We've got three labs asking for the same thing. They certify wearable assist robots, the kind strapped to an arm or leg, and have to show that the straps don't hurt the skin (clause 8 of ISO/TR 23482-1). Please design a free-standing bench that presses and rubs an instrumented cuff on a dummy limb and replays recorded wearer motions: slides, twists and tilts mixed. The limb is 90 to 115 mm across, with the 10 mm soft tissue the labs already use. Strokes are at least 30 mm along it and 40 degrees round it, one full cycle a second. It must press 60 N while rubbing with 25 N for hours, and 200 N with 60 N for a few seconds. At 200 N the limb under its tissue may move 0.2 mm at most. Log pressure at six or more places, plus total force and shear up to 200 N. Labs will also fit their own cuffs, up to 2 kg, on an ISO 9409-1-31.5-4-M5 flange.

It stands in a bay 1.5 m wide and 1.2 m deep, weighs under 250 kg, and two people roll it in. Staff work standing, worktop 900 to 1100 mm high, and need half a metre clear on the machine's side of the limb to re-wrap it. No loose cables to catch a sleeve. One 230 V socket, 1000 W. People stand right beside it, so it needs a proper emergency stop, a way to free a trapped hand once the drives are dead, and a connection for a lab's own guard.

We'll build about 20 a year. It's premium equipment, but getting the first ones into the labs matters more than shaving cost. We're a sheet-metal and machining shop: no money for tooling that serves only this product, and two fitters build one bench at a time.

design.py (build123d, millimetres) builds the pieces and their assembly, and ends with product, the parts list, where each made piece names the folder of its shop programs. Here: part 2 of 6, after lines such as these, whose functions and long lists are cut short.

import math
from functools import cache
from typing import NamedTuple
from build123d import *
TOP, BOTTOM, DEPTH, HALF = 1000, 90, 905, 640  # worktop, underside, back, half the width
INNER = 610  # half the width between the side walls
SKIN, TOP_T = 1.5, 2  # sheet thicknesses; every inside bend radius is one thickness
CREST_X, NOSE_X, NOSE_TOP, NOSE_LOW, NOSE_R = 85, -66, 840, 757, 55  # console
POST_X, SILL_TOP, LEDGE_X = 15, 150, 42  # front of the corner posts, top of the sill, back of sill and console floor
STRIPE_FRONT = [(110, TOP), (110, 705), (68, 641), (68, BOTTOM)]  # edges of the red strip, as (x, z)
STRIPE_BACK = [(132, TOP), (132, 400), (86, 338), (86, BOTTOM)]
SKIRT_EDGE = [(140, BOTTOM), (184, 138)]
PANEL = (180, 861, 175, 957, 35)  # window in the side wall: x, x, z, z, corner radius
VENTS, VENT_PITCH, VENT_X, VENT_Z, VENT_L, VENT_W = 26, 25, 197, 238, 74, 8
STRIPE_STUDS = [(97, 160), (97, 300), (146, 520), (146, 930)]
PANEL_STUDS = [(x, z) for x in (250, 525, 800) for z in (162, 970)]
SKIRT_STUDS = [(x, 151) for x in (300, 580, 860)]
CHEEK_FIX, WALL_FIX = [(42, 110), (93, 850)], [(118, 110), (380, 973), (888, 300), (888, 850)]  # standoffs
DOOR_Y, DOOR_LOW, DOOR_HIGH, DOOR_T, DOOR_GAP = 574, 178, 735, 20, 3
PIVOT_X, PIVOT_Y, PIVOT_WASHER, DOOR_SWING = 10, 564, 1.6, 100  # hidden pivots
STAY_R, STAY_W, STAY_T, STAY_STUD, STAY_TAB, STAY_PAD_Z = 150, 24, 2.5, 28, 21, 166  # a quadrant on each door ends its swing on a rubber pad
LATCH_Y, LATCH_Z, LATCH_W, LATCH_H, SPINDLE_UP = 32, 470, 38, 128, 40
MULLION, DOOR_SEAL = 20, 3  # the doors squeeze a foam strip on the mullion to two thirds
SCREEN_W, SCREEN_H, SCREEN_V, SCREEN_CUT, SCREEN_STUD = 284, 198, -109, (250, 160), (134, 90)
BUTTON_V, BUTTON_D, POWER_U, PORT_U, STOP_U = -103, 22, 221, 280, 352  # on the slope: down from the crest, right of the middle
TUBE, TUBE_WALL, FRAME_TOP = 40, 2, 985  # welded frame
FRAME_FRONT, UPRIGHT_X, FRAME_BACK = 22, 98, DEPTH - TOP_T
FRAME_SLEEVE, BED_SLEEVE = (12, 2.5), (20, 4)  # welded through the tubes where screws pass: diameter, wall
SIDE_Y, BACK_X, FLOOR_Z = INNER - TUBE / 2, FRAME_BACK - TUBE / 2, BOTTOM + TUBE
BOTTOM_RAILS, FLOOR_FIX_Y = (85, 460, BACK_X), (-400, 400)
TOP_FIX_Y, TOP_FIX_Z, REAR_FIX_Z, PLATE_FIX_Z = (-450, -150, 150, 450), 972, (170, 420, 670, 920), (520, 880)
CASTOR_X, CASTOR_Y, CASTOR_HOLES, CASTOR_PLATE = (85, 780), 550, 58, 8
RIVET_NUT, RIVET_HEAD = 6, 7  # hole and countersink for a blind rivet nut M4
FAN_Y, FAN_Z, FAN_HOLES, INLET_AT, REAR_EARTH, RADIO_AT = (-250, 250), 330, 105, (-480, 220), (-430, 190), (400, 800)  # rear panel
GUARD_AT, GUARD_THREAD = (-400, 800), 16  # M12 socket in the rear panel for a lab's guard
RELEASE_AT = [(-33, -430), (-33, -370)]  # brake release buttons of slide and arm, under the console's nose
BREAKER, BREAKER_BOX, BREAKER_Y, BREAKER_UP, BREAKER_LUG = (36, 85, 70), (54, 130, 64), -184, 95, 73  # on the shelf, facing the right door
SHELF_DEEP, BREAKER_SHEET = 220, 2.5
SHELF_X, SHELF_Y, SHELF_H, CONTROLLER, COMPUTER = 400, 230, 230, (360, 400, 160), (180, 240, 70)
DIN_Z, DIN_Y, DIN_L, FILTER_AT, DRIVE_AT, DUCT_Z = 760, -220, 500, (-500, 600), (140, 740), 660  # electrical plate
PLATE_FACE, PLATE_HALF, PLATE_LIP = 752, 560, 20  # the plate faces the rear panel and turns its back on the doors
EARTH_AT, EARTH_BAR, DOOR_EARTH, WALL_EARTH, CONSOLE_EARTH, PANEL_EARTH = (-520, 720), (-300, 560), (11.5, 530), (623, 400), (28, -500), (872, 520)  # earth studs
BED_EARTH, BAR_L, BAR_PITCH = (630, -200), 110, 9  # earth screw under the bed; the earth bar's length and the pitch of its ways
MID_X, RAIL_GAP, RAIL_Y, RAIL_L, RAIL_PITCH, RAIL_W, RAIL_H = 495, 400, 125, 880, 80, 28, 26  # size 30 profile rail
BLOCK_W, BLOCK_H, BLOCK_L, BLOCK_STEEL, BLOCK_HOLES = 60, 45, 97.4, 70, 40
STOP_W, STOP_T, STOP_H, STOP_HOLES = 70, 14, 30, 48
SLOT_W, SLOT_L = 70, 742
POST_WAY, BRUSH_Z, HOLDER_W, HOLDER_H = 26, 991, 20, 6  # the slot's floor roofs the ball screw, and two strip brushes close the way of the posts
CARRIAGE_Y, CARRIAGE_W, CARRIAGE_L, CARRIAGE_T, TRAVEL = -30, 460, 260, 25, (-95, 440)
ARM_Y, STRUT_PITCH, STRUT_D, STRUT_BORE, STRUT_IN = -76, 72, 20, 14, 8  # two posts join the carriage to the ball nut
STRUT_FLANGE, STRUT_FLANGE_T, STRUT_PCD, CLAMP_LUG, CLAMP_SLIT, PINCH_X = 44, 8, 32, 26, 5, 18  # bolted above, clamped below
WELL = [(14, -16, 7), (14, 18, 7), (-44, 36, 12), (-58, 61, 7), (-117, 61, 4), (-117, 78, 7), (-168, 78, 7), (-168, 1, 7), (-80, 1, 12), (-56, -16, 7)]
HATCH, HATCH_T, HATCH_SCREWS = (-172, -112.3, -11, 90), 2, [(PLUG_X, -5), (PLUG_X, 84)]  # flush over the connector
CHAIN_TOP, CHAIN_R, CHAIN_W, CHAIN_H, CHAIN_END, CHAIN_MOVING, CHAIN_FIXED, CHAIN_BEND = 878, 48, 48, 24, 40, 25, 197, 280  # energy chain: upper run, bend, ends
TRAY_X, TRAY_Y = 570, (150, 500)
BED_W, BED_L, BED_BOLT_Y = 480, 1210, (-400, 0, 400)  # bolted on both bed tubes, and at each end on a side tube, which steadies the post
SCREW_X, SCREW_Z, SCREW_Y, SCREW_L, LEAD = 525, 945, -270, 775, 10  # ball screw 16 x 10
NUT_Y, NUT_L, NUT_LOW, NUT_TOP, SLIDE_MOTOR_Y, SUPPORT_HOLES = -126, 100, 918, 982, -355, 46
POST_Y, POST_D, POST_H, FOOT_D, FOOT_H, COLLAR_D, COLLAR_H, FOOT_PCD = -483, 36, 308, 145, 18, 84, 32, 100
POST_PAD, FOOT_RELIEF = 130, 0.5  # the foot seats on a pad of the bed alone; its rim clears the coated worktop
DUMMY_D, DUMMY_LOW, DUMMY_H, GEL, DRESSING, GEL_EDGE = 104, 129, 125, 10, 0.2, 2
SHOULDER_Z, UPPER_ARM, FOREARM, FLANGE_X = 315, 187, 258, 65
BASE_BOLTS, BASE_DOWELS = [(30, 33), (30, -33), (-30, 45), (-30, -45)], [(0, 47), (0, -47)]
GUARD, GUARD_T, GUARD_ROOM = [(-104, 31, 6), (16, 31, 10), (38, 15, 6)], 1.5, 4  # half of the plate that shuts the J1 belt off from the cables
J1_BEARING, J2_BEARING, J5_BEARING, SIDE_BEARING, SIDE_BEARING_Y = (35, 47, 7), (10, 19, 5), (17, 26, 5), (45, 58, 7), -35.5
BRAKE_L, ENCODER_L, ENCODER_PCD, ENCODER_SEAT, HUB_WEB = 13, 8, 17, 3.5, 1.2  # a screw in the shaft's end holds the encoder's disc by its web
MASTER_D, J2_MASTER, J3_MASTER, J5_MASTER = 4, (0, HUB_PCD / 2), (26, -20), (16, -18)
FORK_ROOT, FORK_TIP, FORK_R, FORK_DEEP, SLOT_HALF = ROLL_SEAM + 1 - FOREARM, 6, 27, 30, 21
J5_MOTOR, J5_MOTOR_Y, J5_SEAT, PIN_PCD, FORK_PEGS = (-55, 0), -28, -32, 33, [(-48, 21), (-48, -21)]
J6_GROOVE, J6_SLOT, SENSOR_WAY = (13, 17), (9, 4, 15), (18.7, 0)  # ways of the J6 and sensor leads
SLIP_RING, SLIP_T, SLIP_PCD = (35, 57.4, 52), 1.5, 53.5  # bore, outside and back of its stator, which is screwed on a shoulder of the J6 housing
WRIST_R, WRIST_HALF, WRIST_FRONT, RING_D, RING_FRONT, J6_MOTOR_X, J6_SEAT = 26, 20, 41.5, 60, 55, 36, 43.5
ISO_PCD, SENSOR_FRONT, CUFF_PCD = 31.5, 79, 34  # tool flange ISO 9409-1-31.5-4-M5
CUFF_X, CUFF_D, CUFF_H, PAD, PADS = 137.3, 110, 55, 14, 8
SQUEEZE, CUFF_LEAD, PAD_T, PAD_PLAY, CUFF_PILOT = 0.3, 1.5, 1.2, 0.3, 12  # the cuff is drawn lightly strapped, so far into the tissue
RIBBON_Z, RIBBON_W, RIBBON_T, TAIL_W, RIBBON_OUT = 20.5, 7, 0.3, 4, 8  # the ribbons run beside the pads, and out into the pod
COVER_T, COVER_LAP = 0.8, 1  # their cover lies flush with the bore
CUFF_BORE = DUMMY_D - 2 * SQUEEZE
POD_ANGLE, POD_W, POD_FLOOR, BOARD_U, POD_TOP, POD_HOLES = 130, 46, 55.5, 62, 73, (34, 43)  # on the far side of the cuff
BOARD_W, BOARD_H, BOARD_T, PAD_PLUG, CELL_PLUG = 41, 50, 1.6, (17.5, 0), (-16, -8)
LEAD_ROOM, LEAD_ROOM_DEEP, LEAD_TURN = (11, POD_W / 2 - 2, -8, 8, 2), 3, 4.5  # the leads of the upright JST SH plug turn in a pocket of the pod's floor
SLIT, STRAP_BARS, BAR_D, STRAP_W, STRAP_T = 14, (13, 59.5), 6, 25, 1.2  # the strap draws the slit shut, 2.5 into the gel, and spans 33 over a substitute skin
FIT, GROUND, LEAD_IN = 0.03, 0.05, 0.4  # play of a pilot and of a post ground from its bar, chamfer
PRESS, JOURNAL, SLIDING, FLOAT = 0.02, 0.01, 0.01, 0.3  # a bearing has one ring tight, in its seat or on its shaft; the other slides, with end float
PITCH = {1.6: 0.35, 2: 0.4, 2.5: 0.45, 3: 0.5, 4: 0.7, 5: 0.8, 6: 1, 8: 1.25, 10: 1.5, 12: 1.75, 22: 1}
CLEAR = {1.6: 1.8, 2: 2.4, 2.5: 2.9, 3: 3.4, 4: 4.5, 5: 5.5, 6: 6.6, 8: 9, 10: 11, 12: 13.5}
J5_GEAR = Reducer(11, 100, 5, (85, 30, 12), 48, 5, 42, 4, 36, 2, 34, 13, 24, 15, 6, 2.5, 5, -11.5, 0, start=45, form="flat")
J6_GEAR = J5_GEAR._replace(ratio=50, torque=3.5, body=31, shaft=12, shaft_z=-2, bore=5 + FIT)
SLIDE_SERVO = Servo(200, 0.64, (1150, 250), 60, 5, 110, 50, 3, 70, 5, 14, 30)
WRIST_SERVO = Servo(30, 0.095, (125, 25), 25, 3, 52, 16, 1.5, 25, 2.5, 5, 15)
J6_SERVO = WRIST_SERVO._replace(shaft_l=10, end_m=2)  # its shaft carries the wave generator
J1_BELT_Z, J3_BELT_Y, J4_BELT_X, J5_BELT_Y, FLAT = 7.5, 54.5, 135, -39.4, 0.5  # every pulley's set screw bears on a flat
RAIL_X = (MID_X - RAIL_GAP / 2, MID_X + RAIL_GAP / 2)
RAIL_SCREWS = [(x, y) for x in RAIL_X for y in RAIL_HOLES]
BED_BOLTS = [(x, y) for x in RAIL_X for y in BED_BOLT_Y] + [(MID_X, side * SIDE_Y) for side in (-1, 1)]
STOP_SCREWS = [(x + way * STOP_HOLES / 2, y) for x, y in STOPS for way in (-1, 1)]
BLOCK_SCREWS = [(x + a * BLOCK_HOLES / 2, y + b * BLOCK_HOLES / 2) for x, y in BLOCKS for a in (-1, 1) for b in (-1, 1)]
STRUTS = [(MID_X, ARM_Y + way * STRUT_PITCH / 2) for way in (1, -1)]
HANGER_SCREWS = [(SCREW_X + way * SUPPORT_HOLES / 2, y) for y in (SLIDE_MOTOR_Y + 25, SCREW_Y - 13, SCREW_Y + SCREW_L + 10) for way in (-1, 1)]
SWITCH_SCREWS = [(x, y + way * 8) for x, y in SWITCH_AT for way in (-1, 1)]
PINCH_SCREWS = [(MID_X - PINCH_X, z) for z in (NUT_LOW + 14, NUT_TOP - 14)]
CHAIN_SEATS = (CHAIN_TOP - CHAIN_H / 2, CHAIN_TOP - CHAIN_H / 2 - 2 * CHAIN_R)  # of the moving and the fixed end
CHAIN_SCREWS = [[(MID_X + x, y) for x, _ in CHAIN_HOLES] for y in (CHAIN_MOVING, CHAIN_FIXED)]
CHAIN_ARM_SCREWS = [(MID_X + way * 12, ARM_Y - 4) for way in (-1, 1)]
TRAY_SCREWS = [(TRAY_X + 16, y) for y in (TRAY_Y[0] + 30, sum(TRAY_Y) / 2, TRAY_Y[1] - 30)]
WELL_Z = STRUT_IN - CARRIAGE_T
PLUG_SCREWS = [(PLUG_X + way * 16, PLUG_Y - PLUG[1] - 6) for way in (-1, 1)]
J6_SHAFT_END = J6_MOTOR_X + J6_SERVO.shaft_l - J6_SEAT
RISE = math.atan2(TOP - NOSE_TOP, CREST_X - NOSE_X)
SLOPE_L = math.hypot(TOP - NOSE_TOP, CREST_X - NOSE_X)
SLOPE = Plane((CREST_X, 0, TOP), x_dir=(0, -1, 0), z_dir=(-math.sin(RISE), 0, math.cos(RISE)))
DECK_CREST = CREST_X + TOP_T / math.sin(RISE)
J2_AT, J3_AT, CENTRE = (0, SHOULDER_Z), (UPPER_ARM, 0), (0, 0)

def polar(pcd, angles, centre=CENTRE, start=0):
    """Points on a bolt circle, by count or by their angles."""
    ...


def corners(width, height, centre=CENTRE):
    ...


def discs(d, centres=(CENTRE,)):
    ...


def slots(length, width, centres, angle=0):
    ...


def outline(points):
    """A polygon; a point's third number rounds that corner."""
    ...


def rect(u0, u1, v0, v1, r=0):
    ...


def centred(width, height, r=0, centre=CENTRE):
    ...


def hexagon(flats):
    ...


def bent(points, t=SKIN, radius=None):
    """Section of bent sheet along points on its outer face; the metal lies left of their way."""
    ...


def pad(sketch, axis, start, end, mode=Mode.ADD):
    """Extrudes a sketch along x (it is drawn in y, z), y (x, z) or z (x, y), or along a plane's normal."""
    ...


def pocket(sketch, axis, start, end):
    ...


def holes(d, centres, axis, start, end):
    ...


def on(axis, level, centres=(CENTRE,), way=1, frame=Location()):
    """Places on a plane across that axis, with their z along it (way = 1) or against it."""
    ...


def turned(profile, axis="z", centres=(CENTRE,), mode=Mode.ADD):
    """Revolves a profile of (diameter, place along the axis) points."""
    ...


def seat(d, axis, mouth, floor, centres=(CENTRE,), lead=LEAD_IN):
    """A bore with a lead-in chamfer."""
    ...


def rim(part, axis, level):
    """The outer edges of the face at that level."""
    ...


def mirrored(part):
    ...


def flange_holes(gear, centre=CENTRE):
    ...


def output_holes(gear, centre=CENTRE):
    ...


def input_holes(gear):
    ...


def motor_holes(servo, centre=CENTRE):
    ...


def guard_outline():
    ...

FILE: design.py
def make_j5_pin():  # hollow, for the J6 motor's cable
    face = SLOT_HALF + 5
    with BuildPart() as pin:
        turned([(12, WRIST_HALF - 5), (16.2, WRIST_HALF - 5), (17 - SLIDING, WRIST_HALF - 4.6), (17 - SLIDING, WRIST_HALF + FLOAT), (19.5, WRIST_HALF + FLOAT), (19.5, SLOT_HALF), (26.2, SLOT_HALF), (27 - FIT, SLOT_HALF + 0.4),
                (27 - FIT, face), (39, face), (39, face + 2.5), (15, face + 2.5), (12, face + 1)], "y")
        holes(CLEAR[2.5], polar(PIN_PCD, 3), "y", face, face + 2.5)
    return pin.part


def make_wrist_body():
    gear = J5_GEAR
    out = J5_SEAT + gear.out_z
    with BuildPart() as body:
        pad(discs(2 * WRIST_R) + rect(0, WRIST_FRONT, -WRIST_R, WRIST_R), "y", -WRIST_HALF, WRIST_HALF)
        fillet([e for e in rim(body, "y", -WRIST_HALF) + rim(body, "y", WRIST_HALF) if e.center().X < WRIST_FRONT - 1], 3)
        pocket(centred(27, 27, 6.5), "x", -17.5, WRIST_FRONT)
        pocket(slots(J6_GROOVE[1], J6_GROOVE[0], [(J6_GROOVE[1] / 2, 0)]), "x", 5, WRIST_FRONT)  # the motor's lead lies here as it slides in
        holes(MASTER_D, [J5_MASTER], "y", WRIST_HALF, WRIST_HALF - 5)
        seat(35, "x", WRIST_FRONT, J6_MOTOR_X - 0.5)
        holes(3, flange_holes(J6_GEAR), "x", WRIST_FRONT, WRIST_FRONT - 9)
        seat(gear.out_d + FIT, "y", -WRIST_HALF, out)
        holes(CLEAR[2.5], output_holes(gear), "y", out, 0)
        holes(5, output_holes(gear), "y", out + 3, 0)
        seat(J5_BEARING[1] - PRESS, "y", WRIST_HALF, WRIST_HALF - 5)  # bearing 6803
        holes(23.5, [CENTRE], "y", WRIST_HALF - 5, 0)
        holes(6, [CENTRE], "y", out, 0)  # brings both seats in line when the piece is turned over
    return body.part


SLIP_SCREWS = polar(SLIP_PCD, 3, start=60)


def make_j6_housing():
    gear, floor, pilot, (_, stator, shoulder) = J6_GEAR, J6_SEAT - J6_GEAR.depth - 0.3, WRIST_SERVO.pilot + FIT, SLIP_RING
    with BuildPart() as ring:
        turned([(pilot, J6_MOTOR_X), (34.2, J6_MOTOR_X), (35 - FIT, J6_MOTOR_X + 0.4), (35 - FIT, WRIST_FRONT), (50, WRIST_FRONT), (RING_D, 47), (RING_D, RING_FRONT - 0.5), (RING_D - 1, RING_FRONT),
                (stator + 0.7, RING_FRONT), (stator + 0.1, RING_FRONT - 0.3), (stator + 0.1, shoulder), (gear.od + 1, shoulder), (gear.od + 1, J6_SEAT), (gear.body + FIT, J6_SEAT), (gear.body + FIT, floor), (pilot, floor)], "x")
        holes(CLEAR[3], flange_holes(gear), "x", WRIST_FRONT, J6_SEAT)
        holes(1.6, SLIP_SCREWS, "x", shoulder - 5, shoulder)
        holes(CLEAR[2.5], motor_holes(WRIST_SERVO), "x", J6_MOTOR_X, floor)
        holes(5, motor_holes(WRIST_SERVO), "x", floor - 2.7, floor)
        pocket(slots(*J6_SLOT[:2], [(J6_SLOT[2], 0)]), "x", J6_MOTOR_X, J6_SEAT)  # for the force sensor's lead
    return ring.part


FLANGE_WAY = (22.5, 0)


def make_tool_flange():  # ISO 9409-1-31.5-4-M5
    out, pilot, back, spigot = J6_SEAT + J6_GEAR.out_z, J6_GEAR.out_d + FIT, RING_FRONT + 0.5, SLIP_RING[0] - 0.1  # the spigot centres the slip ring's rotor
    with BuildPart() as flange:
        turned([(0, out), (pilot, out), (pilot, RING_FRONT), (spigot, RING_FRONT), (spigot, back), (RING_D, back), (RING_D, back + 3.5), (40, back + 3.5),
                (40, FLANGE_X - 0.4), (39.2, FLANGE_X), (20.8, FLANGE_X), (20, FLANGE_X - 0.4), (20, FLANGE_X - 6), (0, FLANGE_X - 6)], "x")
        holes(CLEAR[2.5], output_holes(J6_GEAR), "x", out, FLANGE_X)
        holes(5, polar(ISO_PCD, 4), "x", RING_FRONT, FLANGE_X)
        holes(5, polar(ISO_PCD, [45]), "x", RING_FRONT, FLANGE_X)  # dowel, H7
        holes(3, [FLANGE_WAY], "x", back, back + 3.5)  # for the force sensor's lead
    return flange.part


def sector(inside, outside, angle, width):
    """A piece of a ring, that wide, about the direction of that angle."""
    return (discs(outside) - discs(inside)) & (Rot(0, 0, angle) * rect(0, outside, -width / 2, width / 2))


POD_PLANE = Plane(Rot(0, 0, POD_ANGLE) * Plane.YZ.location)
PAD_ANGLES = [360 * (k + 0.5) / PADS for k in range(PADS)]


def ribbon_way(inside, outside, lap, mode=Mode.ADD):
    """Round the bore beside the pads, with a branch to each pad and one to the hole for the sensor's lead."""
    short = SLIT - lap
    pad(discs(outside) - discs(inside) - rect(-short, short, 0, outside), "z", RIBBON_Z - RIBBON_W / 2 - lap, RIBBON_Z + RIBBON_W / 2 + lap, mode)
    for angle, end in [*[(angle, PAD / 2 + PAD_PLAY) for angle in PAD_ANGLES], (180, -TAIL_W / 2 - lap)]:
        pad(sector(inside, outside, angle, TAIL_W + 2 * lap), "z", end, RIBBON_Z, mode)


def make_cuff():
    inside, face, posts, (bar_x, bar_y) = CUFF_BORE, SENSOR_FRONT - CUFF_X, corners(*POD_HOLES), STRAP_BARS
    with BuildPart() as cuff:
        pad(discs(CUFF_D), "z", -CUFF_H / 2, CUFF_H / 2)
        pad(discs(44), "x", face, 0)
        pad(discs(CUFF_PILOT - 0.2) + discs(8.8, polar(ISO_PCD, [0])), "x", face - 2.5, face)  # pilot and peg, in the sensor's plate
        pad(centred(POD_W, CUFF_H, 4), POD_PLANE, 40, POD_TOP)
        for side in (-1, 1):
            pad(rect(-bar_x - 3.5, bar_x + 3.5, 48, bar_y + 3.5, 3), "z", side * (STRAP_W / 2 + 1), side * 20)
        pad(discs(BAR_D, [(-bar_x, bar_y), (bar_x, bar_y)]), "z", -20, 20)
        for side in (-1, 1):
            seat(inside, "z", side * CUFF_H / 2, 0, lead=CUFF_LEAD)
        pocket(rect(-SLIT / 2, SLIT / 2, 0, 70), "z", -CUFF_H, CUFF_H)
        for angle in PAD_ANGLES:
            pocket(sector(inside - 1, inside + 2 * PAD_T, angle, PAD + 2 * PAD_PLAY), "z", -PAD / 2 - PAD_PLAY, PAD / 2 + PAD_PLAY)  # its floor backs the whole pad
        ribbon_way(inside - 1, inside + 2 * PAD_T, 0, Mode.SUBTRACT)
        ribbon_way(inside - 1, inside + 2 * COVER_T, COVER_LAP + PAD_PLAY, Mode.SUBTRACT)
        pocket(centred(POD_W - 4, CUFF_H - 4, 2), POD_PLANE, POD_FLOOR, POD_TOP)
        pocket(rect(*LEAD_ROOM), POD_PLANE, POD_FLOOR - LEAD_ROOM_DEEP, POD_FLOOR)
        pad(discs(6, posts), POD_PLANE, POD_FLOOR, BOARD_U)
        holes(1.8, posts, POD_PLANE, POD_FLOOR - 1, BOARD_U)
        pocket(centred(5, RIBBON_W - 0.4, 1, (RIBBON_OUT, RIBBON_Z)), POD_PLANE, 44, POD_FLOOR + 1)  # for the ribbons
        pocket(rect(-11.5, 11.5, -CUFF_H, 3 - CUFF_H / 2), POD_PLANE, BOARD_U - 0.3, POD_TOP)  # switch and USB-C socket
        holes(CLEAR[4], polar(CUFF_PCD, 4, start=45), "x", face, 0)
        holes(8, polar(CUFF_PCD, 4, start=45), "x", face + 3.5, -40)
        holes(3.2, polar(CUFF_PCD, 4, start=45), "x", 0, CUFF_D)  # a straight key reaches the screws
        holes(TAIL_W - 0.5, [CENTRE], "x", face - 2.5, -40)
    return cuff.part


def make_ribbon_cover():  # an open band that is sprung into its recess and stuck over the ribbons
    with BuildPart() as cover:
        ribbon_way(CUFF_BORE, CUFF_BORE + 2 * COVER_T, COVER_LAP)
    return cover.part


def make_pod_lid():
    posts = corners(*POD_HOLES)
    with BuildPart() as lid:
        pad(centred(POD_W, CUFF_H, 4), "x", POD_TOP, POD_TOP + 2)
        fillet(rim(lid, "x", POD_TOP + 2), 1)
        pad(discs(5.6, posts), "x", BOARD_U + BOARD_T, POD_TOP)
        holes(2.5, posts, "x", BOARD_U, POD_TOP + 2)
    return lid.part


def make_cuff_board():
    with BuildPart() as board:
        pad(centred(BOARD_W, BOARD_H, 2), "z", 0, BOARD_T)
        holes(2.5, corners(*POD_HOLES), "z", 0, BOARD_T)
    return board.part


# ================================================================ slide, post and dummy
def make_bed():  # rails and post share it, so that test loads bypass the sheet metal
    face = TOP - TOP_T
    with BuildPart() as bed:
        pad(centred(BED_W, BED_L, 10, (MID_X, 0)), "z", FRAME_TOP, face)
        for x in RAIL_X:
            pad(centred(RAIL_W + 2, RAIL_L, 0, (x, RAIL_Y)), "z", face, TOP)
        pad(discs(POST_PAD, [(MID_X, POST_Y)]), "z", face, TOP)
        pocket(centred(SLOT_W, SLOT_L, 6, (MID_X, RAIL_Y)), "z", BRUSH_Z, TOP)
        pocket(centred(POST_WAY, SLOT_L, 6, (MID_X, RAIL_Y)), "z", FRAME_TOP, BRUSH_Z)
        holes(8, RAIL_SCREWS, "z", FRAME_TOP, TOP)
        holes(10, BED_BOLTS, "z", FRAME_TOP, TOP)
        holes(5, STOP_SCREWS, "z", FRAME_TOP, TOP)
        holes(4, [*SWITCH_SCREWS, *TRAY_SCREWS, BED_EARTH], "z", FRAME_TOP, TOP)
        holes(CLEAR[8], polar(FOOT_PCD, 6, (MID_X, POST_Y)), "z", FRAME_TOP, TOP)
        holes(6, HANGER_SCREWS, "z", FRAME_TOP, TOP)  # the screw drive is hung from below, and set to the carriage
    return bed.part


def make_rail_stop():
    screws = [(-STOP_HOLES / 2, 0), (STOP_HOLES / 2, 0)]
    with BuildPart() as stop:
        pad(centred(STOP_W, STOP_T, 1), "z", 0, STOP_H)
        holes(CLEAR[5], screws, "z", 0, STOP_H)
        holes(9.5, screws, "z", STOP_H - 7, STOP_H)
    return stop.part


def make_carriage():
    """In the frame of the arm's base: x toward the dummy, the top at z = 0."""
    shift = ARM_Y - CARRIAGE_Y
    screws = [(ARM_Y - y, x - MID_X) for x, y in BLOCK_SCREWS]
    struts = [(-STRUT_PITCH / 2, 0), (STRUT_PITCH / 2, 0)]
    with BuildPart() as plate:
        pad(centred(CARRIAGE_L, CARRIAGE_W, 2, (shift, 0)), "z", -CARRIAGE_T, 0)
        holes(CLEAR[8], screws + BASE_BOLTS, "z", -CARRIAGE_T, 0)
        holes(14, screws, "z", -13, 0)
        holes(14, BASE_BOLTS, "z", -CARRIAGE_T, 9 - CARRIAGE_T)
        holes(6, BASE_DOWELS, "z", -10, 0)
        pocket(outline(WELL), "z", WELL_Z, 0)  # for the cables and the arm's connector
        pocket(offset(guard_outline(), 1, mode=Mode.PRIVATE), "z", -GUARD_ROOM, 0)
        pocket(rect(*HATCH, 7), "z", -HATCH_T, 0)
        holes(4, HATCH_SCREWS, "z", -HATCH_T - 10, 0)
        holes(4, PLUG_SCREWS, "z", -CARRIAGE_T, WELL_Z)
        seat(STRUT_D - 2, "z", -CARRIAGE_T, WELL_Z, struts)
        holes(5, [p for strut in struts for p in polar(STRUT_PCD, 4, strut, 45)], "z", -CARRIAGE_T, 13 - CARRIAGE_T)
    return plate.part


def make_connector_hatch():
    with BuildPart() as hatch:
        pad(offset(rect(*HATCH, 7), -0.4, mode=Mode.PRIVATE), "z", -HATCH_T, 0)
        holes(CLEAR[4], HATCH_SCREWS, "z", -HATCH_T, 0)
    return hatch.part


def make_drive_post():
    shoulder = TOP + BLOCK_H - STRUT_FLANGE_T - NUT_LOW
    top, neck = shoulder + STRUT_FLANGE_T + STRUT_IN - 0.5, STRUT_D - 2 - FIT
    with BuildPart() as post:
        turned([(STRUT_BORE, 1), (STRUT_BORE + 2, 0), (STRUT_D - 1, 0), (STRUT_D - GROUND, 0.475), (STRUT_D - GROUND, shoulder), (neck, shoulder), (neck, top - 0.5), (neck - 1, top),
                (STRUT_BORE + 2, top), (STRUT_BORE, top - 1)])  # both mouths are bevelled for the cables
    return post.part


def make_post_flange():  # welded on the post's shoulder
    d, t, bore = STRUT_FLANGE, STRUT_FLANGE_T, STRUT_D - 2
    with BuildPart() as flange:
        turned([(bore, 0), (d, 0), (d, t - 0.5), (d - 1, t), (bore, t)])
        holes(CLEAR[5], polar(STRUT_PCD, 4, start=45), "z", 0, t)
    return flange.part


NUT_SCREWS = polar(38, (45, 90, 135, 225, 270, 315), (SCREW_X, SCREW_Z))


def make_nut_bracket():
    front, end = MID_X - CLAMP_LUG, NUT_Y + NUT_L
    with BuildPart() as bracket:
        pad(rect(front, SCREW_X + 23, NUT_Y, end, 2), "z", NUT_LOW, NUT_TOP)
        seat(28 + FIT, "y", NUT_Y, NUT_Y + 50, [(SCREW_X, SCREW_Z)])
        holes(20, [(SCREW_X, SCREW_Z)], "y", NUT_Y, end)
        holes(5, NUT_SCREWS, "y", NUT_Y, NUT_Y + 13)
        seat(STRUT_D, "z", NUT_TOP, NUT_LOW, STRUTS)
        for (_, y), face, way in zip(STRUTS, (end, NUT_Y), (-1, 1)):
            pocket(rect(front, MID_X, y - CLAMP_SLIT / 2, y + CLAMP_SLIT / 2), "z", NUT_LOW, NUT_TOP)
            holes(CLEAR[6], PINCH_SCREWS, "y", face, y)
            holes(6, PINCH_SCREWS, "y", y, y + way * 21)
        holes(4, CHAIN_ARM_SCREWS, "z", NUT_LOW, NUT_LOW + 11)
    return bracket.part


def make_slide_motor_bracket():
    axis = (SCREW_X, SCREW_Z)
    with BuildPart() as bracket:
        pad(rect(SCREW_X - 35, SCREW_X + 35, SCREW_Z - 35, FRAME_TOP, 2), "y", SLIDE_MOTOR_Y, SLIDE_MOTOR_Y + 34)
        pocket(rect(SCREW_X - 35, SCREW_X + 35, SCREW_Z - 35, FRAME_TOP - 8), "y", SLIDE_MOTOR_Y + 12, SLIDE_MOTOR_Y + 34)
        seat(SLIDE_SERVO.pilot + FIT, "y", SLIDE_MOTOR_Y, SLIDE_MOTOR_Y + 12, [axis])
        holes(CLEAR[5], motor_holes(SLIDE_SERVO, axis), "y", SLIDE_MOTOR_Y, SLIDE_MOTOR_Y + 12)
        holes(CLEAR[6], HANGER_SCREWS[:2], "z", FRAME_TOP, FRAME_TOP - 8)
    return bracket.part


def make_chain_arm():  # carries the chain's moving end under the nut bracket
    low, knee = CHAIN_SEATS[0], ARM_Y + 16
    with BuildPart() as arm:
        pad(bent([(CHAIN_MOVING + CHAIN_END / 2, low), (knee, low), (knee, NUT_LOW), (ARM_Y - 20, NUT_LOW)], TOP_T), "x", MID_X - CHAIN_W / 2, MID_X + CHAIN_W / 2)
        holes(CLEAR[4], CHAIN_ARM_SCREWS, "z", NUT_LOW - TOP_T, NUT_LOW)
        holes(CLINCH_HOLE, CHAIN_SCREWS[0], "z", low - TOP_T, low)
    return arm.part


def make_chain_tray():  # the chain's lower run lies in it
    low, lip = CHAIN_SEATS[1], MID_X - CHAIN_W / 2 - 6
    with BuildPart() as tray:
        pad(bent([(TRAY_X + 30, FRAME_TOP), (TRAY_X, FRAME_TOP), (TRAY_X, low), (lip, low), (lip, low + 20)], TOP_T), "y", *TRAY_Y)
        holes(5, TRAY_SCREWS, "z", FRAME_TOP - TOP_T, FRAME_TOP)
        holes(CLINCH_HOLE, CHAIN_SCREWS[1], "z", low - TOP_T, low)
    return tray.part


def make_post_foot():
    with BuildPart() as foot:
        turned([(22, 0), (POST_PAD - 2, 0), (POST_PAD - 2, FOOT_RELIEF), (FOOT_D - 1, FOOT_RELIEF), (FOOT_D, FOOT_RELIEF + 0.5), (FOOT_D, FOOT_H - 1), (FOOT_D - 2, FOOT_H), (COLLAR_D, FOOT_H),
                (COLLAR_D, COLLAR_H - 1), (COLLAR_D - 2, COLLAR_H), (POST_D + 1, COLLAR_H), (POST_D, COLLAR_H - 0.5), (POST_D, 19), (CLEAR[12], 19), (CLEAR[12], 13), (22, 13)])
        holes(8, polar(FOOT_PCD, 6), "z", 0, 14)
    return foot.part


def make_post():
    d = POST_D - GROUND
    with BuildPart() as post:
        turned([(0, 19), (d - 1, 19), (d, 19.5), (d, POST_H - 1), (d - 2, POST_H), (0, POST_H)])
        holes(12, [CENTRE], "z", 19, 44)
    return post.part


CORE_D = DUMMY_D - 2 * (GEL + DRESSING)
CORE_SCREW = Plane(Rot(0, 0, 45) * Plane.YZ.location)
CORE_SCREWS = [(0, 10), (0, DUMMY_H - 10)]


def make_dummy_core():
    with BuildPart() as core:
        turned([(POST_D + 0.05, 1), (POST_D + 2.05, 0), (CORE_D, 0), (CORE_D, DUMMY_H), (POST_D + 2.05, DUMMY_H), (POST_D + 0.05, DUMMY_H - 1)])
        holes(8, CORE_SCREWS, CORE_SCREW, 0, CORE_D)
    return core.part


# ================================================================ frame
def tube(length, size=TUBE):
    """Square tube along z, from z = 0."""
    pad(centred(size, size, 2 * TUBE_WALL) - centred(size - 2 * TUBE_WALL, size - 2 * TUBE_WALL, TUBE_WALL), "z", 0, length)


CROSS_L, UPRIGHT_L = 2 * (INNER - TUBE), FRAME_TOP - TUBE - FLOOR_Z

def frame_tube(length, through=(), sleeve=FRAME_SLEEVE, nuts=(), nuts_back=()):
    """Holes for sleeves run along x through both walls; those for rivet nuts lie in the wall at +y or -y."""
    with BuildPart() as part:
        tube(length)
        if through:
            holes(sleeve[0] + 0.1, through, "x", -TUBE, TUBE)
        for side, centres in ((1, nuts), (-1, nuts_back)):
            if centres:
                seat(RIVET_NUT, "y", side * TUBE / 2, 0, centres, (RIVET_HEAD - RIVET_NUT) / 2)
    return part.part


def make_bottom_cross_tube():
    return frame_tube(CROSS_L, nuts=[(0, CROSS_L / 2 + y) for y in FLOOR_FIX_Y])


def make_bed_tube():
    return frame_tube(CROSS_L, [(0, CROSS_L / 2 + y) for y in BED_BOLT_Y], BED_SLEEVE)


def make_rear_top_tube():
    return frame_tube(CROSS_L, nuts=[(TOP_FIX_Z - FRAME_TOP + TUBE / 2, CROSS_L / 2 + y) for y in TOP_FIX_Y])


def make_bottom_side_tube():
    return frame_tube(FRAME_BACK - FRAME_FRONT, [(0, x - FRAME_FRONT) for x, _ in (CHEEK_FIX[0], WALL_FIX[0])])


def make_top_side_tube():
    front = UPRIGHT_X - TUBE / 2
    with BuildPart() as part:
        add(frame_tube(FRAME_BACK - front, [(WALL_FIX[1][1] - FRAME_TOP + TUBE / 2, WALL_FIX[1][0] - front)]))
        holes(BED_SLEEVE[0] + 0.1, [(0, MID_X - front)], "y", -TUBE, TUBE)  # for the sleeve under the bed's end
    return part.part


def make_front_upright():
    return frame_tube(UPRIGHT_L, [(UPRIGHT_X - CHEEK_FIX[1][0], CHEEK_FIX[1][1] - FLOOR_Z)])


def make_rear_upright():
    return frame_tube(UPRIGHT_L, [(BACK_X - x, z - FLOOR_Z) for x, z in WALL_FIX[2:]], nuts=[(0, z - FLOOR_Z) for z in PLATE_FIX_Z], nuts_back=[(0, z - FLOOR_Z) for z in REAR_FIX_Z])


def sleeve_tube(d, wall):
    with BuildPart() as sleeve:
        pad(discs(d) - discs(d - 2 * wall), "z", 0, TUBE)
    return sleeve.part


def make_frame_sleeve():
    return sleeve_tube(*FRAME_SLEEVE)


def make_bed_sleeve():
    return sleeve_tube(*BED_SLEEVE)


def make_mullion():
    with BuildPart() as mullion:
        tube(NOSE_LOW - SILL_TOP, MULLION)
    return mullion.part


def make_castor_plate():
    with BuildPart() as plate:
        pad(centred(104, 104, 5), "z", 0, CASTOR_PLATE)
        holes(6, corners(CASTOR_HOLES, CASTOR_HOLES), "z", 0, CASTOR_PLATE)
    return plate.part


PIVOT_LOW, PIVOT_HIGH = DOOR_LOW - PIVOT_WASHER, DOOR_HIGH + PIVOT_WASHER + 0.5


def pivot_block(height):
    with BuildPart() as block:
        pad(centred(2 * (PIVOT_X - SKIN), 20), "z", -height, 0)
        holes(5, [CENTRE], "z", -13, 0)
    return block.part


def make_lower_pivot_block():
    return pivot_block(PIVOT_LOW - SILL_TOP)


def make_upper_pivot_block():
    return pivot_block(NOSE_LOW - PIVOT_HIGH)


def make_stay_block():
    return block(2 * (PIVOT_X - SKIN), 20, PIVOT_LOW - SILL_TOP)


def make_standoff():
    length = HALF - SKIN - INNER
    with BuildPart() as standoff:
        turned([(6, 0), (11, 0), (12, 0.5), (12, length), (6, length)])
    return standoff.part


# ================================================================ sheet metal (the right side is drawn; the left is its mirror)
BEND = 2 * SKIN  # outside radius
SIDE = (-HALF, SKIN - HALF)
LINING = (SKIN - HALF, 2 * SKIN - HALF)
SCREEN_STUDS = corners(2 * SCREEN_STUD[0], 2 * SCREEN_STUD[1], (0, SCREEN_V))
BUTTONS = [(u, BUTTON_V) for u in (POWER_U, PORT_U, STOP_U)]


def deck_z(x):
    """Height of the console deck's top face."""
    return TOP + (x - DECK_CREST) * math.tan(RISE)


def slope_outline(half, low, high):
    """On the slope: the lower corners follow the console's round corners."""
    across = NOSE_R - SKIN
    along = across / math.cos(RISE)
    with BuildSketch(mode=Mode.PRIVATE) as sketch:
        add(rect(-half, half, low + along, high))
        add(rect(across - half, half - across, low, high))
        with Locations((across - half, low + along), (half - across, low + along)):
            Ellipse(across, along)
    return sketch.sketch


def console_cutouts():
    pocket(centred(*SCREEN_CUT, 3, (0, SCREEN_V)), SLOPE, -5, 1)
    holes(CLEAR[4] + 0.5, SCREEN_STUDS, SLOPE, -5, 1)
    holes(BUTTON_D + 0.5, BUTTONS, SLOPE, -5, 1)


def make_worktop():
    """Worktop and fascia are one bent sheet."""
    half = INNER - 0.2
    with BuildPart() as top:
        pad(bent([(DEPTH, TOP_FIX_Z - 12), (DEPTH, TOP), (CREST_X, TOP), (CREST_X - 40 * math.cos(RISE), TOP - 40 * math.sin(RISE))], TOP_T), "y", -half, half)
        pad(slope_outline(half, 1 - SLOPE_L, -20), SLOPE, -TOP_T, 0)
        console_cutouts()
        pocket(centred(SLOT_W, SLOT_L, 6, (MID_X, RAIL_Y)), "z", TOP - TOP_T, TOP)
        for x in RAIL_X:
            pocket(centred(RAIL_W + 3, RAIL_L + 1, 0, (x, RAIL_Y)), "z", TOP - TOP_T, TOP)
        holes(POST_PAD + 2, [(MID_X, POST_Y)], "z", TOP - TOP_T, TOP)
        holes(6, STOP_SCREWS, "z", TOP - TOP_T, TOP)
        holes(5, TOP_SCREWS, "x", FRAME_BACK, DEPTH)
    return top.part


def make_console_deck():
    half = HALF - SKIN
    with BuildPart() as deck:
        pad(slope_outline(half, (NOSE_X + SKIN - CREST_X - TOP_T * math.sin(RISE)) / math.cos(RISE), -8), SLOPE, -TOP_T - SKIN, -TOP_T)
        for side in (-1, 1):
            pad(bent([(STRIPE_FRONT[0][0], TOP), (DECK_CREST, TOP), (DECK_CREST - 15, deck_z(DECK_CREST - 15))]), "y", side * (INNER + 0.2), side * half)
        console_cutouts()
    return deck.part


def make_console_nose():
    end, cx, cy = NOSE_X + NOSE_R, NOSE_X + NOSE_R, HALF - NOSE_R
    with BuildSketch() as plan:
        add(centred(4 * NOSE_R, 2 * HALF, NOSE_R, (NOSE_X + 2 * NOSE_R, 0)))
        add(centred(4 * NOSE_R, 2 * (HALF - SKIN), NOSE_R - SKIN, (NOSE_X + SKIN + 2 * NOSE_R, 0)), mode=Mode.SUBTRACT)
        add(rect(NOSE_X - 1, end + 12, -HALF - 1, HALF + 1), mode=Mode.INTERSECT)
    with BuildPart() as nose:
        pad(plan.sketch, "z", NOSE_LOW, deck_z(end + 12))
        pocket(rect(NOSE_X - 1, end, -cy, cy), "z", deck_z(NOSE_X + SKIN), TOP)
        for side in (-1, 1):  # the top edge is cut square to the sheet, and rises with the deck round the corners
            cuts = []
            for turn in (math.radians(a) for a in range(0, 91, 10)):
                z = deck_z(cx - (NOSE_R - SKIN) * math.cos(turn))
                cuts.append(Wire.make_polygon([(cx - r * math.cos(turn), side * (cy + r * math.sin(turn)), h) for r, h in ((NOSE_R - 4, z), (NOSE_R + 3, z), (NOSE_R + 3, TOP), (NOSE_R - 4, TOP))]))
            add(Solid.make_loft(cuts), mode=Mode.SUBTRACT)
            pocket(outline([(end, deck_z(end)), (end + 13, deck_z(end + 13)), (end, TOP)]), "y", side * (HALF - 4), side * (HALF + 3))
    return nose.part


def make_console_floor():
    half = HALF - SKIN
    with BuildPart() as floor:
        pad(outline([(NOSE_X + SKIN, -half, NOSE_R - SKIN), (LEDGE_X, -half), (LEDGE_X, half), (NOSE_X + SKIN, half, NOSE_R - SKIN)]), "z", NOSE_LOW, NOSE_LOW + SKIN)
        holes(4, [CONSOLE_EARTH], "z", NOSE_LOW, NOSE_LOW + SKIN)
        holes(BUTTON_D + 0.5, RELEASE_AT, "z", NOSE_LOW, NOSE_LOW + SKIN)
    return floor.part


def make_right_cheek():
    front, fold = NOSE_X + NOSE_R + 12, POST_X + BEND
    with BuildPart() as cheek:
        pad(outline([(front, NOSE_LOW), (fold + 1.5, NOSE_LOW), (fold + 1.5, NOSE_LOW - 2), (fold, NOSE_LOW - 2), (fold, BOTTOM), *STRIPE_FRONT[::-1], (DECK_CREST, TOP), (front, deck_z(front))]), "y", *SIDE)
        pad(bent([(POST_X, 2 - INNER), (POST_X, -HALF), (fold + 1, -HALF)]), "z", BOTTOM, NOSE_LOW - 2)
    return cheek.part


def make_left_cheek():
    return mirrored(make_right_cheek())


def front_returns(low, high):
    """A front panel whose ends turn back to the corner posts."""
    pad(bent([(POST_X, INNER), (0, INNER), (0, -INNER), (POST_X, -INNER)]), "z", low, high)


def make_sill():
    with BuildPart() as sill:
        pad(bent([(LEDGE_X, SILL_TOP), (0, SILL_TOP), (0, BOTTOM), (18, BOTTOM)]), "y", BEND - INNER, INNER - BEND)
        front_returns(BOTTOM + BEND, SILL_TOP - BEND)
    return sill.part


def make_door_frame():
    with BuildPart() as frame:
        front_returns(SILL_TOP, NOSE_LOW)
        pocket(rect(-DOOR_Y - DOOR_GAP, DOOR_Y + DOOR_GAP, DOOR_LOW - DOOR_GAP, DOOR_HIGH + DOOR_GAP, 1), "x", 0, SKIN)
    return frame.part


STAY_STUDS = [(DOOR_EARTH[0], side * (PIVOT_Y - STAY_R + way * STAY_STUD)) for side in (-1, 1) for way in (-1, 1)]
STAY_BLOCKS, STAY_PAD_X = [(PIVOT_X, side * (PIVOT_Y - STAY_R)) for side in (-1, 1)], 2 * PIVOT_X - SKIN


def make_right_door():
    near, far = -DOOR_Y, -DOOR_GAP / 2
    with BuildPart() as door:
        pad(bent([(DOOR_T, far), (0, far), (0, near), (DOOR_T, near)]), "z", DOOR_LOW + BEND, DOOR_HIGH - BEND)
        pad(bent([(DOOR_T, DOOR_HIGH), (0, DOOR_HIGH), (0, DOOR_LOW), (DOOR_T, DOOR_LOW)]), "y", near + BEND, far - BEND)
        pocket(centred(LATCH_W - 11.5, LATCH_H - 11.5, 2, (-LATCH_Y, LATCH_Z)), "x", 0, SKIN)
        holes(6.5, [(PIVOT_X, -PIVOT_Y)], "z", DOOR_LOW, DOOR_HIGH)
        holes(4, [(DOOR_EARTH[0], -DOOR_EARTH[1]), *STAY_STUDS[:2]], "z", DOOR_LOW, DOOR_LOW + SKIN)
    return door.part


def make_left_door():
    return mirrored(make_right_door())


def make_right_stay():  # about the door's pivot, as it stands with the door open
    reach, tab, swing = 2 * STAY_R, STAY_PAD_X + 3 + STAY_T - PIVOT_X, Rot(0, 0, DOOR_SWING)
    with BuildPart() as stay:
        pad((discs(reach + STAY_W) - discs(reach - STAY_W)) & outline([CENTRE, *polar(2 * reach, (90, 90 + DOOR_SWING / 2, 90 + DOOR_SWING))]), "z", 0, STAY_T)
        pad(swing * centred(16, 2 * STAY_STUD + 20, 3, (DOOR_EARTH[0] - PIVOT_X, STAY_R)), "z", 0, STAY_T)
        pad(bent([(tab, -STAY_TAB), (tab, STAY_T), (0, STAY_T)], STAY_T), "y", STAY_R - STAY_W / 2, STAY_R + STAY_W / 2)
        pocket(swing * discs(5, [(x - PIVOT_X, y + PIVOT_Y) for x, y in STAY_STUDS[:2]]), "z", 0, STAY_T)
    return stay.part


def make_left_stay():
    return mirrored(make_right_stay())


def make_right_wall():
    back, high, skirt = DEPTH - BEND, TOP - BEND, SKIRT_EDGE[1][1]
    with BuildPart() as wall:
        pad(outline([(STRIPE_BACK[0][0], high), *STRIPE_BACK[1:], *SKIRT_EDGE, (back, skirt), (back, high)]), "y", *SIDE)
        pad(bent([(-INNER - 0.2, TOP), (-HALF, TOP), (-HALF, high - 1)]), "x", STRIPE_BACK[0][0], back)
        pad(bent([(back - 1, -HALF), (DEPTH, -HALF), (DEPTH, -INNER - 0.2)]), "z", skirt, high)
        pocket(rect(*PANEL), "y", *SIDE)
        holes(4, [(-WALL_EARTH[0], WALL_EARTH[1])], "x", DEPTH - SKIN, DEPTH)
    return wall.part


def make_left_wall():
    return mirrored(make_right_wall())


def eared(shape, studs, earth=()):
    """A flat lining sheet with an ear round each stud that holds or earths it."""
    with BuildPart() as sheet:
        pad(shape, "y", 0, SKIN)
        for stud in (*studs, *earth):
            pad(centred(24, 18, 3, stud), "y", 0, SKIN)
            holes(4 if stud in earth else 6, [stud], "y", 0, SKIN)
    return sheet.part


def make_vent_panel():
    x0, x1, z0, z1, r = PANEL
    vents = slots(VENT_L, VENT_W, [(VENT_X + k * VENT_PITCH, VENT_Z) for k in range(VENTS)], 90)
    return eared(rect(x0 - 9, x1 + 9, z0 - 9, z1 + 9, r + 9) - vents, PANEL_STUDS, [PANEL_EARTH])


def make_skirt():
    (x0, z0), (x1, z1) = SKIRT_EDGE
    return eared(outline([(x0 - 10, z0), (DEPTH - BEND, z0), (DEPTH - BEND, z1 + 8), (x1 - 3, z1 + 8)]), SKIRT_STUDS)


def make_right_strip():
    high = TOP - SKIN
    front = [(x - 8, min(z, high - BEND)) for x, z in STRIPE_FRONT]
    back = [(x + (26 if z > 350 else 22), min(z, high - BEND)) for x, z in STRIPE_BACK]
    with BuildPart() as strip:
        pad(outline(front + back[::-1]), "y", *LINING)
        pad(bent([(-INNER - 0.2, high), (LINING[0], high), (LINING[0], high - BEND - 1)]), "x", front[0][0], back[0][0])
        holes(6, STRIPE_STUDS, "y", *LINING)
    return strip.part


def make_left_strip():
    return mirrored(make_right_strip())


FLOOR_SCREWS = [(x, y) for x in BOTTOM_RAILS for y in FLOOR_FIX_Y]
SHELF_SCREWS = corners(180, 2 * SHELF_Y + 24, (SHELF_X, 0))
CONTROLLER_SCREWS = corners(CONTROLLER[0] + 20, CONTROLLER[1] - 60, (SHELF_X, 0))
COMPUTER_SCREWS = corners(COMPUTER[0] - 60, COMPUTER[1] + 20, (SHELF_X, 0))
REAR_SCREWS = [(side * SIDE_Y, z) for side in (-1, 1) for z in REAR_FIX_Z]
PLATE_SCREWS = [(side * SIDE_Y, z) for side in (-1, 1) for z in PLATE_FIX_Z]
FAN_SCREWS = [p for y in FAN_Y for p in corners(FAN_HOLES, FAN_HOLES, (y, FAN_Z))]
INLET_SCREWS = [(INLET_AT[0] + way * 20, INLET_AT[1]) for way in (-1, 1)]
DIN_SCREWS = [(DIN_Y + way * (DIN_L / 2 - 12), DIN_Z) for way in (-1, 1)]
DUCT_SCREWS = [(y, DUCT_Z) for y in (DIN_Y - 175, DIN_Y + 175)]
FILTER_SCREWS = [(FILTER_AT[0], FILTER_AT[1] + way * 48) for way in (-1, 1)]
DRIVE_SCREWS = [(DRIVE_AT[0], DRIVE_AT[1] + way * 83) for way in (-1, 1)]
BAR_SCREWS = [(EARTH_BAR[0] + way * (BAR_L / 2 + 7), EARTH_BAR[1]) for way in (-1, 1)]
DEVICE_SCREWS = DUCT_SCREWS + FILTER_SCREWS + DRIVE_SCREWS + BAR_SCREWS
TOP_SCREWS = [(y, TOP_FIX_Z) for y in TOP_FIX_Y]
PLATE_X, PLATE_FOOT = PLATE_FACE - TOP_T, FRAME_BACK - TUBE
FLOOR_TOP = FLOOR_Z + SKIN
SHELF_TOP, SHELF_FRONT = FLOOR_TOP + SHELF_H, SHELF_X - SHELF_DEEP / 2
BREAKER_AT = (BREAKER_Y, SHELF_TOP + BREAKER_UP)
BOX_SCREWS = [(BREAKER_Y, BREAKER_AT[1] + way * BREAKER_LUG) for way in (-1, 1)]
BREAKER_FEET = [(SHELF_FRONT + 30, BREAKER_Y + way * 22) for way in (-1, 1)]
CLINCH_HOLE = 5.4  # for a self-clinching nut M4


def make_floor():
    with BuildPart() as floor:
        pad(rect(FRAME_FRONT, FRAME_BACK - 1, 2 - CROSS_L / 2, CROSS_L / 2 - 2, 3), "z", FLOOR_Z, FLOOR_TOP)
        holes(5, FLOOR_SCREWS, "z", FLOOR_Z, FLOOR_TOP)
        holes(CLINCH_HOLE, SHELF_SCREWS + CONTROLLER_SCREWS, "z", FLOOR_Z, FLOOR_TOP)
    return floor.part


def make_shelf():
    foot = FLOOR_TOP + SKIN
    with BuildPart() as shelf:
        pad(bent([(SHELF_Y + 24, foot), (SHELF_Y, foot), (SHELF_Y, SHELF_TOP), (-SHELF_Y, SHELF_TOP), (-SHELF_Y, foot), (-SHELF_Y - 24, foot)]), "x", SHELF_FRONT, SHELF_FRONT + SHELF_DEEP)
        holes(5, SHELF_SCREWS, "z", FLOOR_TOP, foot)
        holes(CLINCH_HOLE, COMPUTER_SCREWS + BREAKER_FEET, "z", SHELF_TOP - SKIN, SHELF_TOP)
    return shelf.part


def make_breaker_bracket():
    t = BREAKER_SHEET
    with BuildPart() as bracket:
        pad(bent([(SHELF_FRONT, BOX_SCREWS[1][1] + 10), (SHELF_FRONT, SHELF_TOP), (SHELF_FRONT + 45, SHELF_TOP)], t), "y", BREAKER_Y - 36, BREAKER_Y + 36)
        holes(CLINCH_HOLE, BOX_SCREWS, "x", SHELF_FRONT, SHELF_FRONT + t)
        holes(5, BREAKER_FEET, "z", SHELF_TOP, SHELF_TOP + t)
    return bracket.part


def make_electrical_plate():  # a tray, folded on all four edges
    low, high, fold = PLATE_FIX_Z[0] - 19, PLATE_FIX_Z[1] + 19, 2 * TOP_T
    side = [(PLATE_FOOT, 3 - INNER), (PLATE_FOOT, -PLATE_HALF), (PLATE_FACE, -PLATE_HALF)]
    with BuildPart() as plate:
        pad(bent(side + [(x, -y) for x, y in side[::-1]], TOP_T), "z", low + fold, high - fold)
        pad(bent([(PLATE_X + PLATE_LIP, high), (PLATE_X, high), (PLATE_X, low), (PLATE_X + PLATE_LIP, low)], TOP_T), "y", TOP_T - PLATE_HALF, PLATE_HALF - TOP_T)
        holes(5, PLATE_SCREWS, "x", PLATE_FOOT - TOP_T, PLATE_FOOT)
        holes(CLINCH_HOLE, DIN_SCREWS + DEVICE_SCREWS, "x", PLATE_X, PLATE_FACE)
        holes(4, [EARTH_AT], "x", PLATE_X, PLATE_FACE)
    return plate.part


def make_rear_panel():
    grille = [slots(2 * math.sqrt(57 ** 2 - (abs(dy) + 2.5) ** 2), 5, [(y + dy, FAN_Z)], 90) for y in FAN_Y for dy in range(-48, 49, 8)]
    with BuildPart() as panel:
        pad(rect(1 - INNER, INNER - 1, BOTTOM, TOP_FIX_Z - 13, 3) - grille, "x", FRAME_BACK, FRAME_BACK + SKIN)
        holes(5, REAR_SCREWS, "x", FRAME_BACK, DEPTH)
        holes(5.5, FAN_SCREWS, "x", FRAME_BACK, DEPTH)
        holes(4, [REAR_EARTH], "x", FRAME_BACK, DEPTH)
        pocket(centred(27.5, 47.5, 2, INLET_AT), "x", FRAME_BACK, DEPTH)  # IEC C14 inlet
        holes(CLEAR[3], INLET_SCREWS, "x", FRAME_BACK, DEPTH)
        holes(BUTTON_D + 0.5, [RADIO_AT], "x", FRAME_BACK, DEPTH)
        holes(GUARD_THREAD + 0.2, [GUARD_AT], "x", FRAME_BACK, DEPTH)
    return panel.part


# ================================================================ bought: fasteners and bearings
CAP_HEAD = {1.6: (3, 1.5), 2: (3.8, 1.5), 2.5: (4.5, 2), 3: (5.5, 2.5), 4: (7, 3), 5: (8.5, 4), 6: (10, 5), 8: (13, 6), 10: (16, 8), 12: (18, 10)}  # head, key


def revolved(profile, axis="z"):
    with BuildPart() as part:
        turned(profile, axis)
    return part.part


def ring(inside, outside, start, end, axis="z"):
    return revolved([(inside, start), (outside, start), (outside, end), (inside, end)], axis)


@cache
def standard(size):
    """A standard part by its name, such as ISO4762 M4x12."""
    kind, sizes = size.split()
    m, length = [*map(float, sizes.lstrip("M").split("x")), 0][:2]
    head, key = CAP_HEAD.get(m, (1.9 * m, m / 2))
    shank = [(0, -length), (0.78 * m, -length), (m, 0.11 * m - length)]
    with BuildPart() as part:
        if kind == "ISO4762":
            turned([*shank, (m, 0), (head, 0), (head, 0.9 * m), (0.9 * head, m), (0, m)])
            pocket(hexagon(key), "z", 0.45 * m, m)
        elif kind in ("ISO7380", "TAPPING"):
            high = m * (0.55 if kind == "ISO7380" else 0.83)
            turned([*shank, (m, 0), (1.9 * m, 0), (1.9 * m, 0.2 * high), (1.6 * m, 0.6 * high), (0.85 * m, high), (0, high)])
            pocket(hexagon(0.62 * m), "z", 0.3 * high, high)
        elif kind == "ISO10642":
            turned([*shank, (m, -0.62 * m), (2.24 * m, 0), (0, 0)])
            pocket(hexagon(0.65 * m), "z", -0.44 * m, 0)
        elif kind == "ISO4026":
            turned([*shank, (m, 0), (0, 0)])
            pocket(hexagon(m / 2), "z", -min(0.52 * m, length / 2), 0)
        elif kind == "ISO2338":
            turned([(0, 0), (0.8 * m, 0), (m, 0.1 * m), (m, length - 0.1 * m), (0.8 * m, length), (0, length)])
        elif kind == "ISO4032":
            pad(hexagon(head) - discs(m), "z", 0, 0.8 * m)
        elif kind == "CLINCH":
            turned([(m, -0.9), (CLINCH_HOLE, -0.9), (CLINCH_HOLE, 0), (7.9, 0), (7.9, 2), (m, 2)])
        elif kind == "STUD":
            turned([(0, 0), (m, 0), (m, length - 0.11 * m), (0.78 * m, length), (0, length)])
        elif kind == "FOOT":
            turned([(0, 0), (m, 0), (0.84 * m, -length), (0, -length)])
        elif kind == "NYLON":
            pad(discs(2 * m) - discs(m + 0.4), "z", 0, PIVOT_WASHER)
        elif kind == "ORING":
            Torus((m + length) / 2, length / 2)
    return part.part


def inner_ring(bore, outside, width):
    return ring(bore, bore + 0.32 * (outside - bore), 0, width)


def outer_ring(bore, outside, width):
    return ring(bore + 0.32 * (outside - bore) + 0.1, outside, 0, width)


def thin_ring(bore, outside, width, outer=False):
    play = PLAY if outer else 0
    back, d, low, high = outside if outer else bore, bore + 0.32 * (outside - bore) + 2 * play, 0.3 * width - play, 0.7 * width + play
    return revolved([(back, 0), (d, 0), (d, low), (d + 4, low), (d + 4, high), (d, high), (d, width), (back, width)])


def thread(m, centres, start, end, male=False, axis="z", pitch=None):
    """Threads as the product lists them."""
    return [{"male": male, "d": m, "pitch": pitch or PITCH[m], "from": list(a.position), "to": list(b.position)} for a, b in zip(on(axis, start, centres), on(axis, end, centres))]


def make_weld_stud():  # ISO 13918 PT M4 x 8
    return revolved([(0, 0), (5.5, 0), (5.5, 1), (4, 1), (4, 8), (0, 8)])


def make_rivet_nut():  # M4, as set, without the fold behind the wall
    return revolved([(4.7, 0), (RIVET_HEAD, 0), (RIVET_NUT, (RIVET_NUT - RIVET_HEAD) / 2), (RIVET_NUT, -8.7), (4, -8.7), (4, -4.2), (4.7, -4.2)])


def make_flange_nut():  # DIN 6923 M4
    with BuildPart() as nut:
        turned([(4, 0), (10, 0), (10, 0.8), (6.8, 1.6), (4, 1.6)])
        pad(hexagon(7) - discs(4), "z", 0, 4.6)
    return nut.part


def make_panel_nut():
    with BuildPart() as nut:
        pad(hexagon(26) - discs(BUTTON_D), "z", 0, 4)
    return nut.part


def make_shoulder_screw():  # ISO 7379, 6 x 4, M5
    with BuildPart() as screw:
        turned([(0, -9.5), (5, -9.5), (5, 0), (6, 0), (6, 4), (10, 4), (10, 8.5), (0, 8.5)])
        pocket(hexagon(3), "z", 6, 8.5)
    return screw.part


# ================================================================ bought: drives of the arm
PLAY = 0.05  # between the moving parts of a bought unit
SOCKET_H = 6


def race(gear, play=0):
    """The output's flank, with the crossed roller race."""
    d, z = gear.out_d + 2 * play, gear.out_z - 5
    return [(d, 1.5 - gear.depth - play), (d, z - 1.5 - play), (d + 3, z - 1.5 - play), (d + 3, z + 1.5 + play), (d, z + 1.5 + play)]


def make_circular_spline(gear, spare=()):
    """A reducer's housing; a lead may pass through a spare hole of its flange."""
    low, top, mouth = -gear.depth, gear.out_z - 2, gear.shaft + 2 * PLAY
    with BuildPart() as housing:
        turned([(mouth, 1.5 + low - PLAY), *race(gear, PLAY), (gear.out_d + 2 * PLAY, top), (gear.nose, top), (gear.nose, gear.flange), (gear.od, gear.flange), (gear.od, 0), (gear.body, 0), (gear.body, low), (mouth, low)])
        holes(CLEAR[3], flange_holes(gear), "z", 0, gear.flange)
        if spare:
            holes(3, spare, "z", 0, gear.flange)
    return housing.part


def make_flexspline(gear):
    """A reducer's output flange with its thin cup."""
    web, bore, dish = gear.out_z - 3 * gear.out_m, gear.bore and gear.bore + 0.5, gear.out_pcd - 2 * gear.out_m
    with BuildPart() as output:
        turned([*race(gear), (gear.out_d, gear.out_z), (dish, gear.out_z), (dish, gear.out_z - 1), (bore, gear.out_z - 1), (bore, web), (gear.out_d - 1, web), (gear.out_d - 1, 1.5 - gear.depth)])
        holes(gear.out_m, output_holes(gear), "z", web + 0.3, gear.out_z)
    return output.part


def make_wave_generator(gear):
    """A reducer's input."""
    low, web, cam = 1.5 - gear.depth, gear.out_z - 3 * gear.out_m - PLAY, gear.out_d - 1 - 2 * PLAY
    high = low + gear.size / 2.5
    with BuildPart() as wave:
        turned([(gear.bore, gear.shaft_z), (gear.shaft, gear.shaft_z), (gear.shaft, low), (cam, low), (cam, high), (gear.shaft, high), (gear.shaft, web), (gear.bore, web)])
        if gear.in_pcd:
            holes(3, input_holes(gear), "z", gear.shaft_z, gear.shaft_z + 7.5)
        elif gear.shaft_z < -gear.depth:
            pocket(rect(-gear.shaft, FLAT - gear.shaft / 2, -gear.shaft, gear.shaft), "z", gear.shaft_z, -gear.depth - 1)
        else:  # its bore has a flat for the motor's shaft, and a web that is screwed on the shaft's end
            pad(rect(J6_SERVO.shaft / 2 - FLAT + FIT, 3, -2, 2), "z", gear.shaft_z, J6_SHAFT_END)
            pad(discs(gear.shaft) - discs(CLEAR[J6_SERVO.end_m]), "z", J6_SHAFT_END, J6_SHAFT_END + HUB_WEB)
    return wave.part


def armature(servo, play=0):
    """Profile of a servo's rotor inside its case: journals, magnets, brake disc and encoder disc."""
    d, length, profile = servo.shaft + 2 * play, servo.length, []
    for across, start, end in ((0.6, 0.93, 0.91), (0.7, 0.72, 0.68), (0.5, 0.55, 0.15)):
        wide, low, high = across * servo.frame + 2 * play, -start * length - play, -end * length + play
        profile += [(d, low), (wide, low), (wide, high), (d, high)]
    return [(0, -0.95 * length - play), (d, -0.95 * length - play), *profile]


def make_servo_case(servo, socket=True):
    half, cut = servo.frame / 2, servo.frame / 2 - servo.corner
    with BuildPart() as case:
        pad(outline([(half, cut), (cut, half), (-cut, half), (-half, cut), (-half, -cut), (-cut, -half), (cut, -half), (half, -cut)]), "z", -0.8 * servo.length, 0)
        pad(discs(servo.frame - 1), "z", -servo.length, -0.8 * servo.length)
        pad(discs(servo.pilot), "z", 0, servo.pilot_h)
        if socket:  # with the cable's keyed plug in it; else the motor has a lead of its own
            pad(centred(0.5 * servo.frame, 0.35 * servo.frame, 1), "z", -servo.length - SOCKET_H, -servo.length)
        turned([*armature(servo, PLAY), (servo.shaft + 2 * PLAY, servo.pilot_h), (0, servo.pilot_h)], mode=Mode.SUBTRACT)
        holes(servo.m, motor_holes(servo), "z", -2.6 * servo.m, 0)
    return case.part


def make_servo_rotor(servo):
    with BuildPart() as rotor:
        turned([*armature(servo), (servo.shaft, servo.shaft_l), (0, servo.shaft_l)])
        pocket(rect(servo.shaft / 2 - FLAT, servo.shaft, -servo.shaft, servo.shaft), "z", servo.pilot_h + 2, servo.shaft_l)
        if servo.end_m:
            holes(servo.end_m, [CENTRE], "z", servo.shaft_l - 3 * servo.end_m, servo.shaft_l)
    return rotor.part


def belt_run(belt):
    """Pitch radii, the slant of the straight runs and their length."""
    small, large = (n * belt.pitch / (2 * math.pi) for n in (belt.driver, belt.driven))
    slant = math.asin((small - large) / belt.span)
    return small, large, slant, belt.span * math.cos(slant)


def belt_point(belt, s, h):
    """The point s along the loop, clockwise from the top of the driving pulley, and h outside the pitch line."""
    small, large, slant, run = belt_run(belt)
    wrap = large * (math.pi - 2 * slant)
    if s < run + wrap:
        x, r, turn, ahead = belt.span, large, math.pi / 2 - slant - max(s - run, 0) / large, min(s - run, 0)
    else:
        s -= 2 * run + wrap
        x, r, turn, ahead = 0, small, slant - math.pi / 2 - max(s, 0) / small, min(s, 0)
    return x + (r + h) * math.cos(turn) + ahead * math.sin(turn), (r + h) * math.sin(turn) - ahead * math.cos(turn)


def belt_teeth(belt):
    small, large, slant, run = belt_run(belt)
    loop = 2 * run + large * (math.pi - 2 * slant) + small * (math.pi + 2 * slant)
    return [(k + 0.5) * loop / belt.teeth for k in range(belt.teeth)]
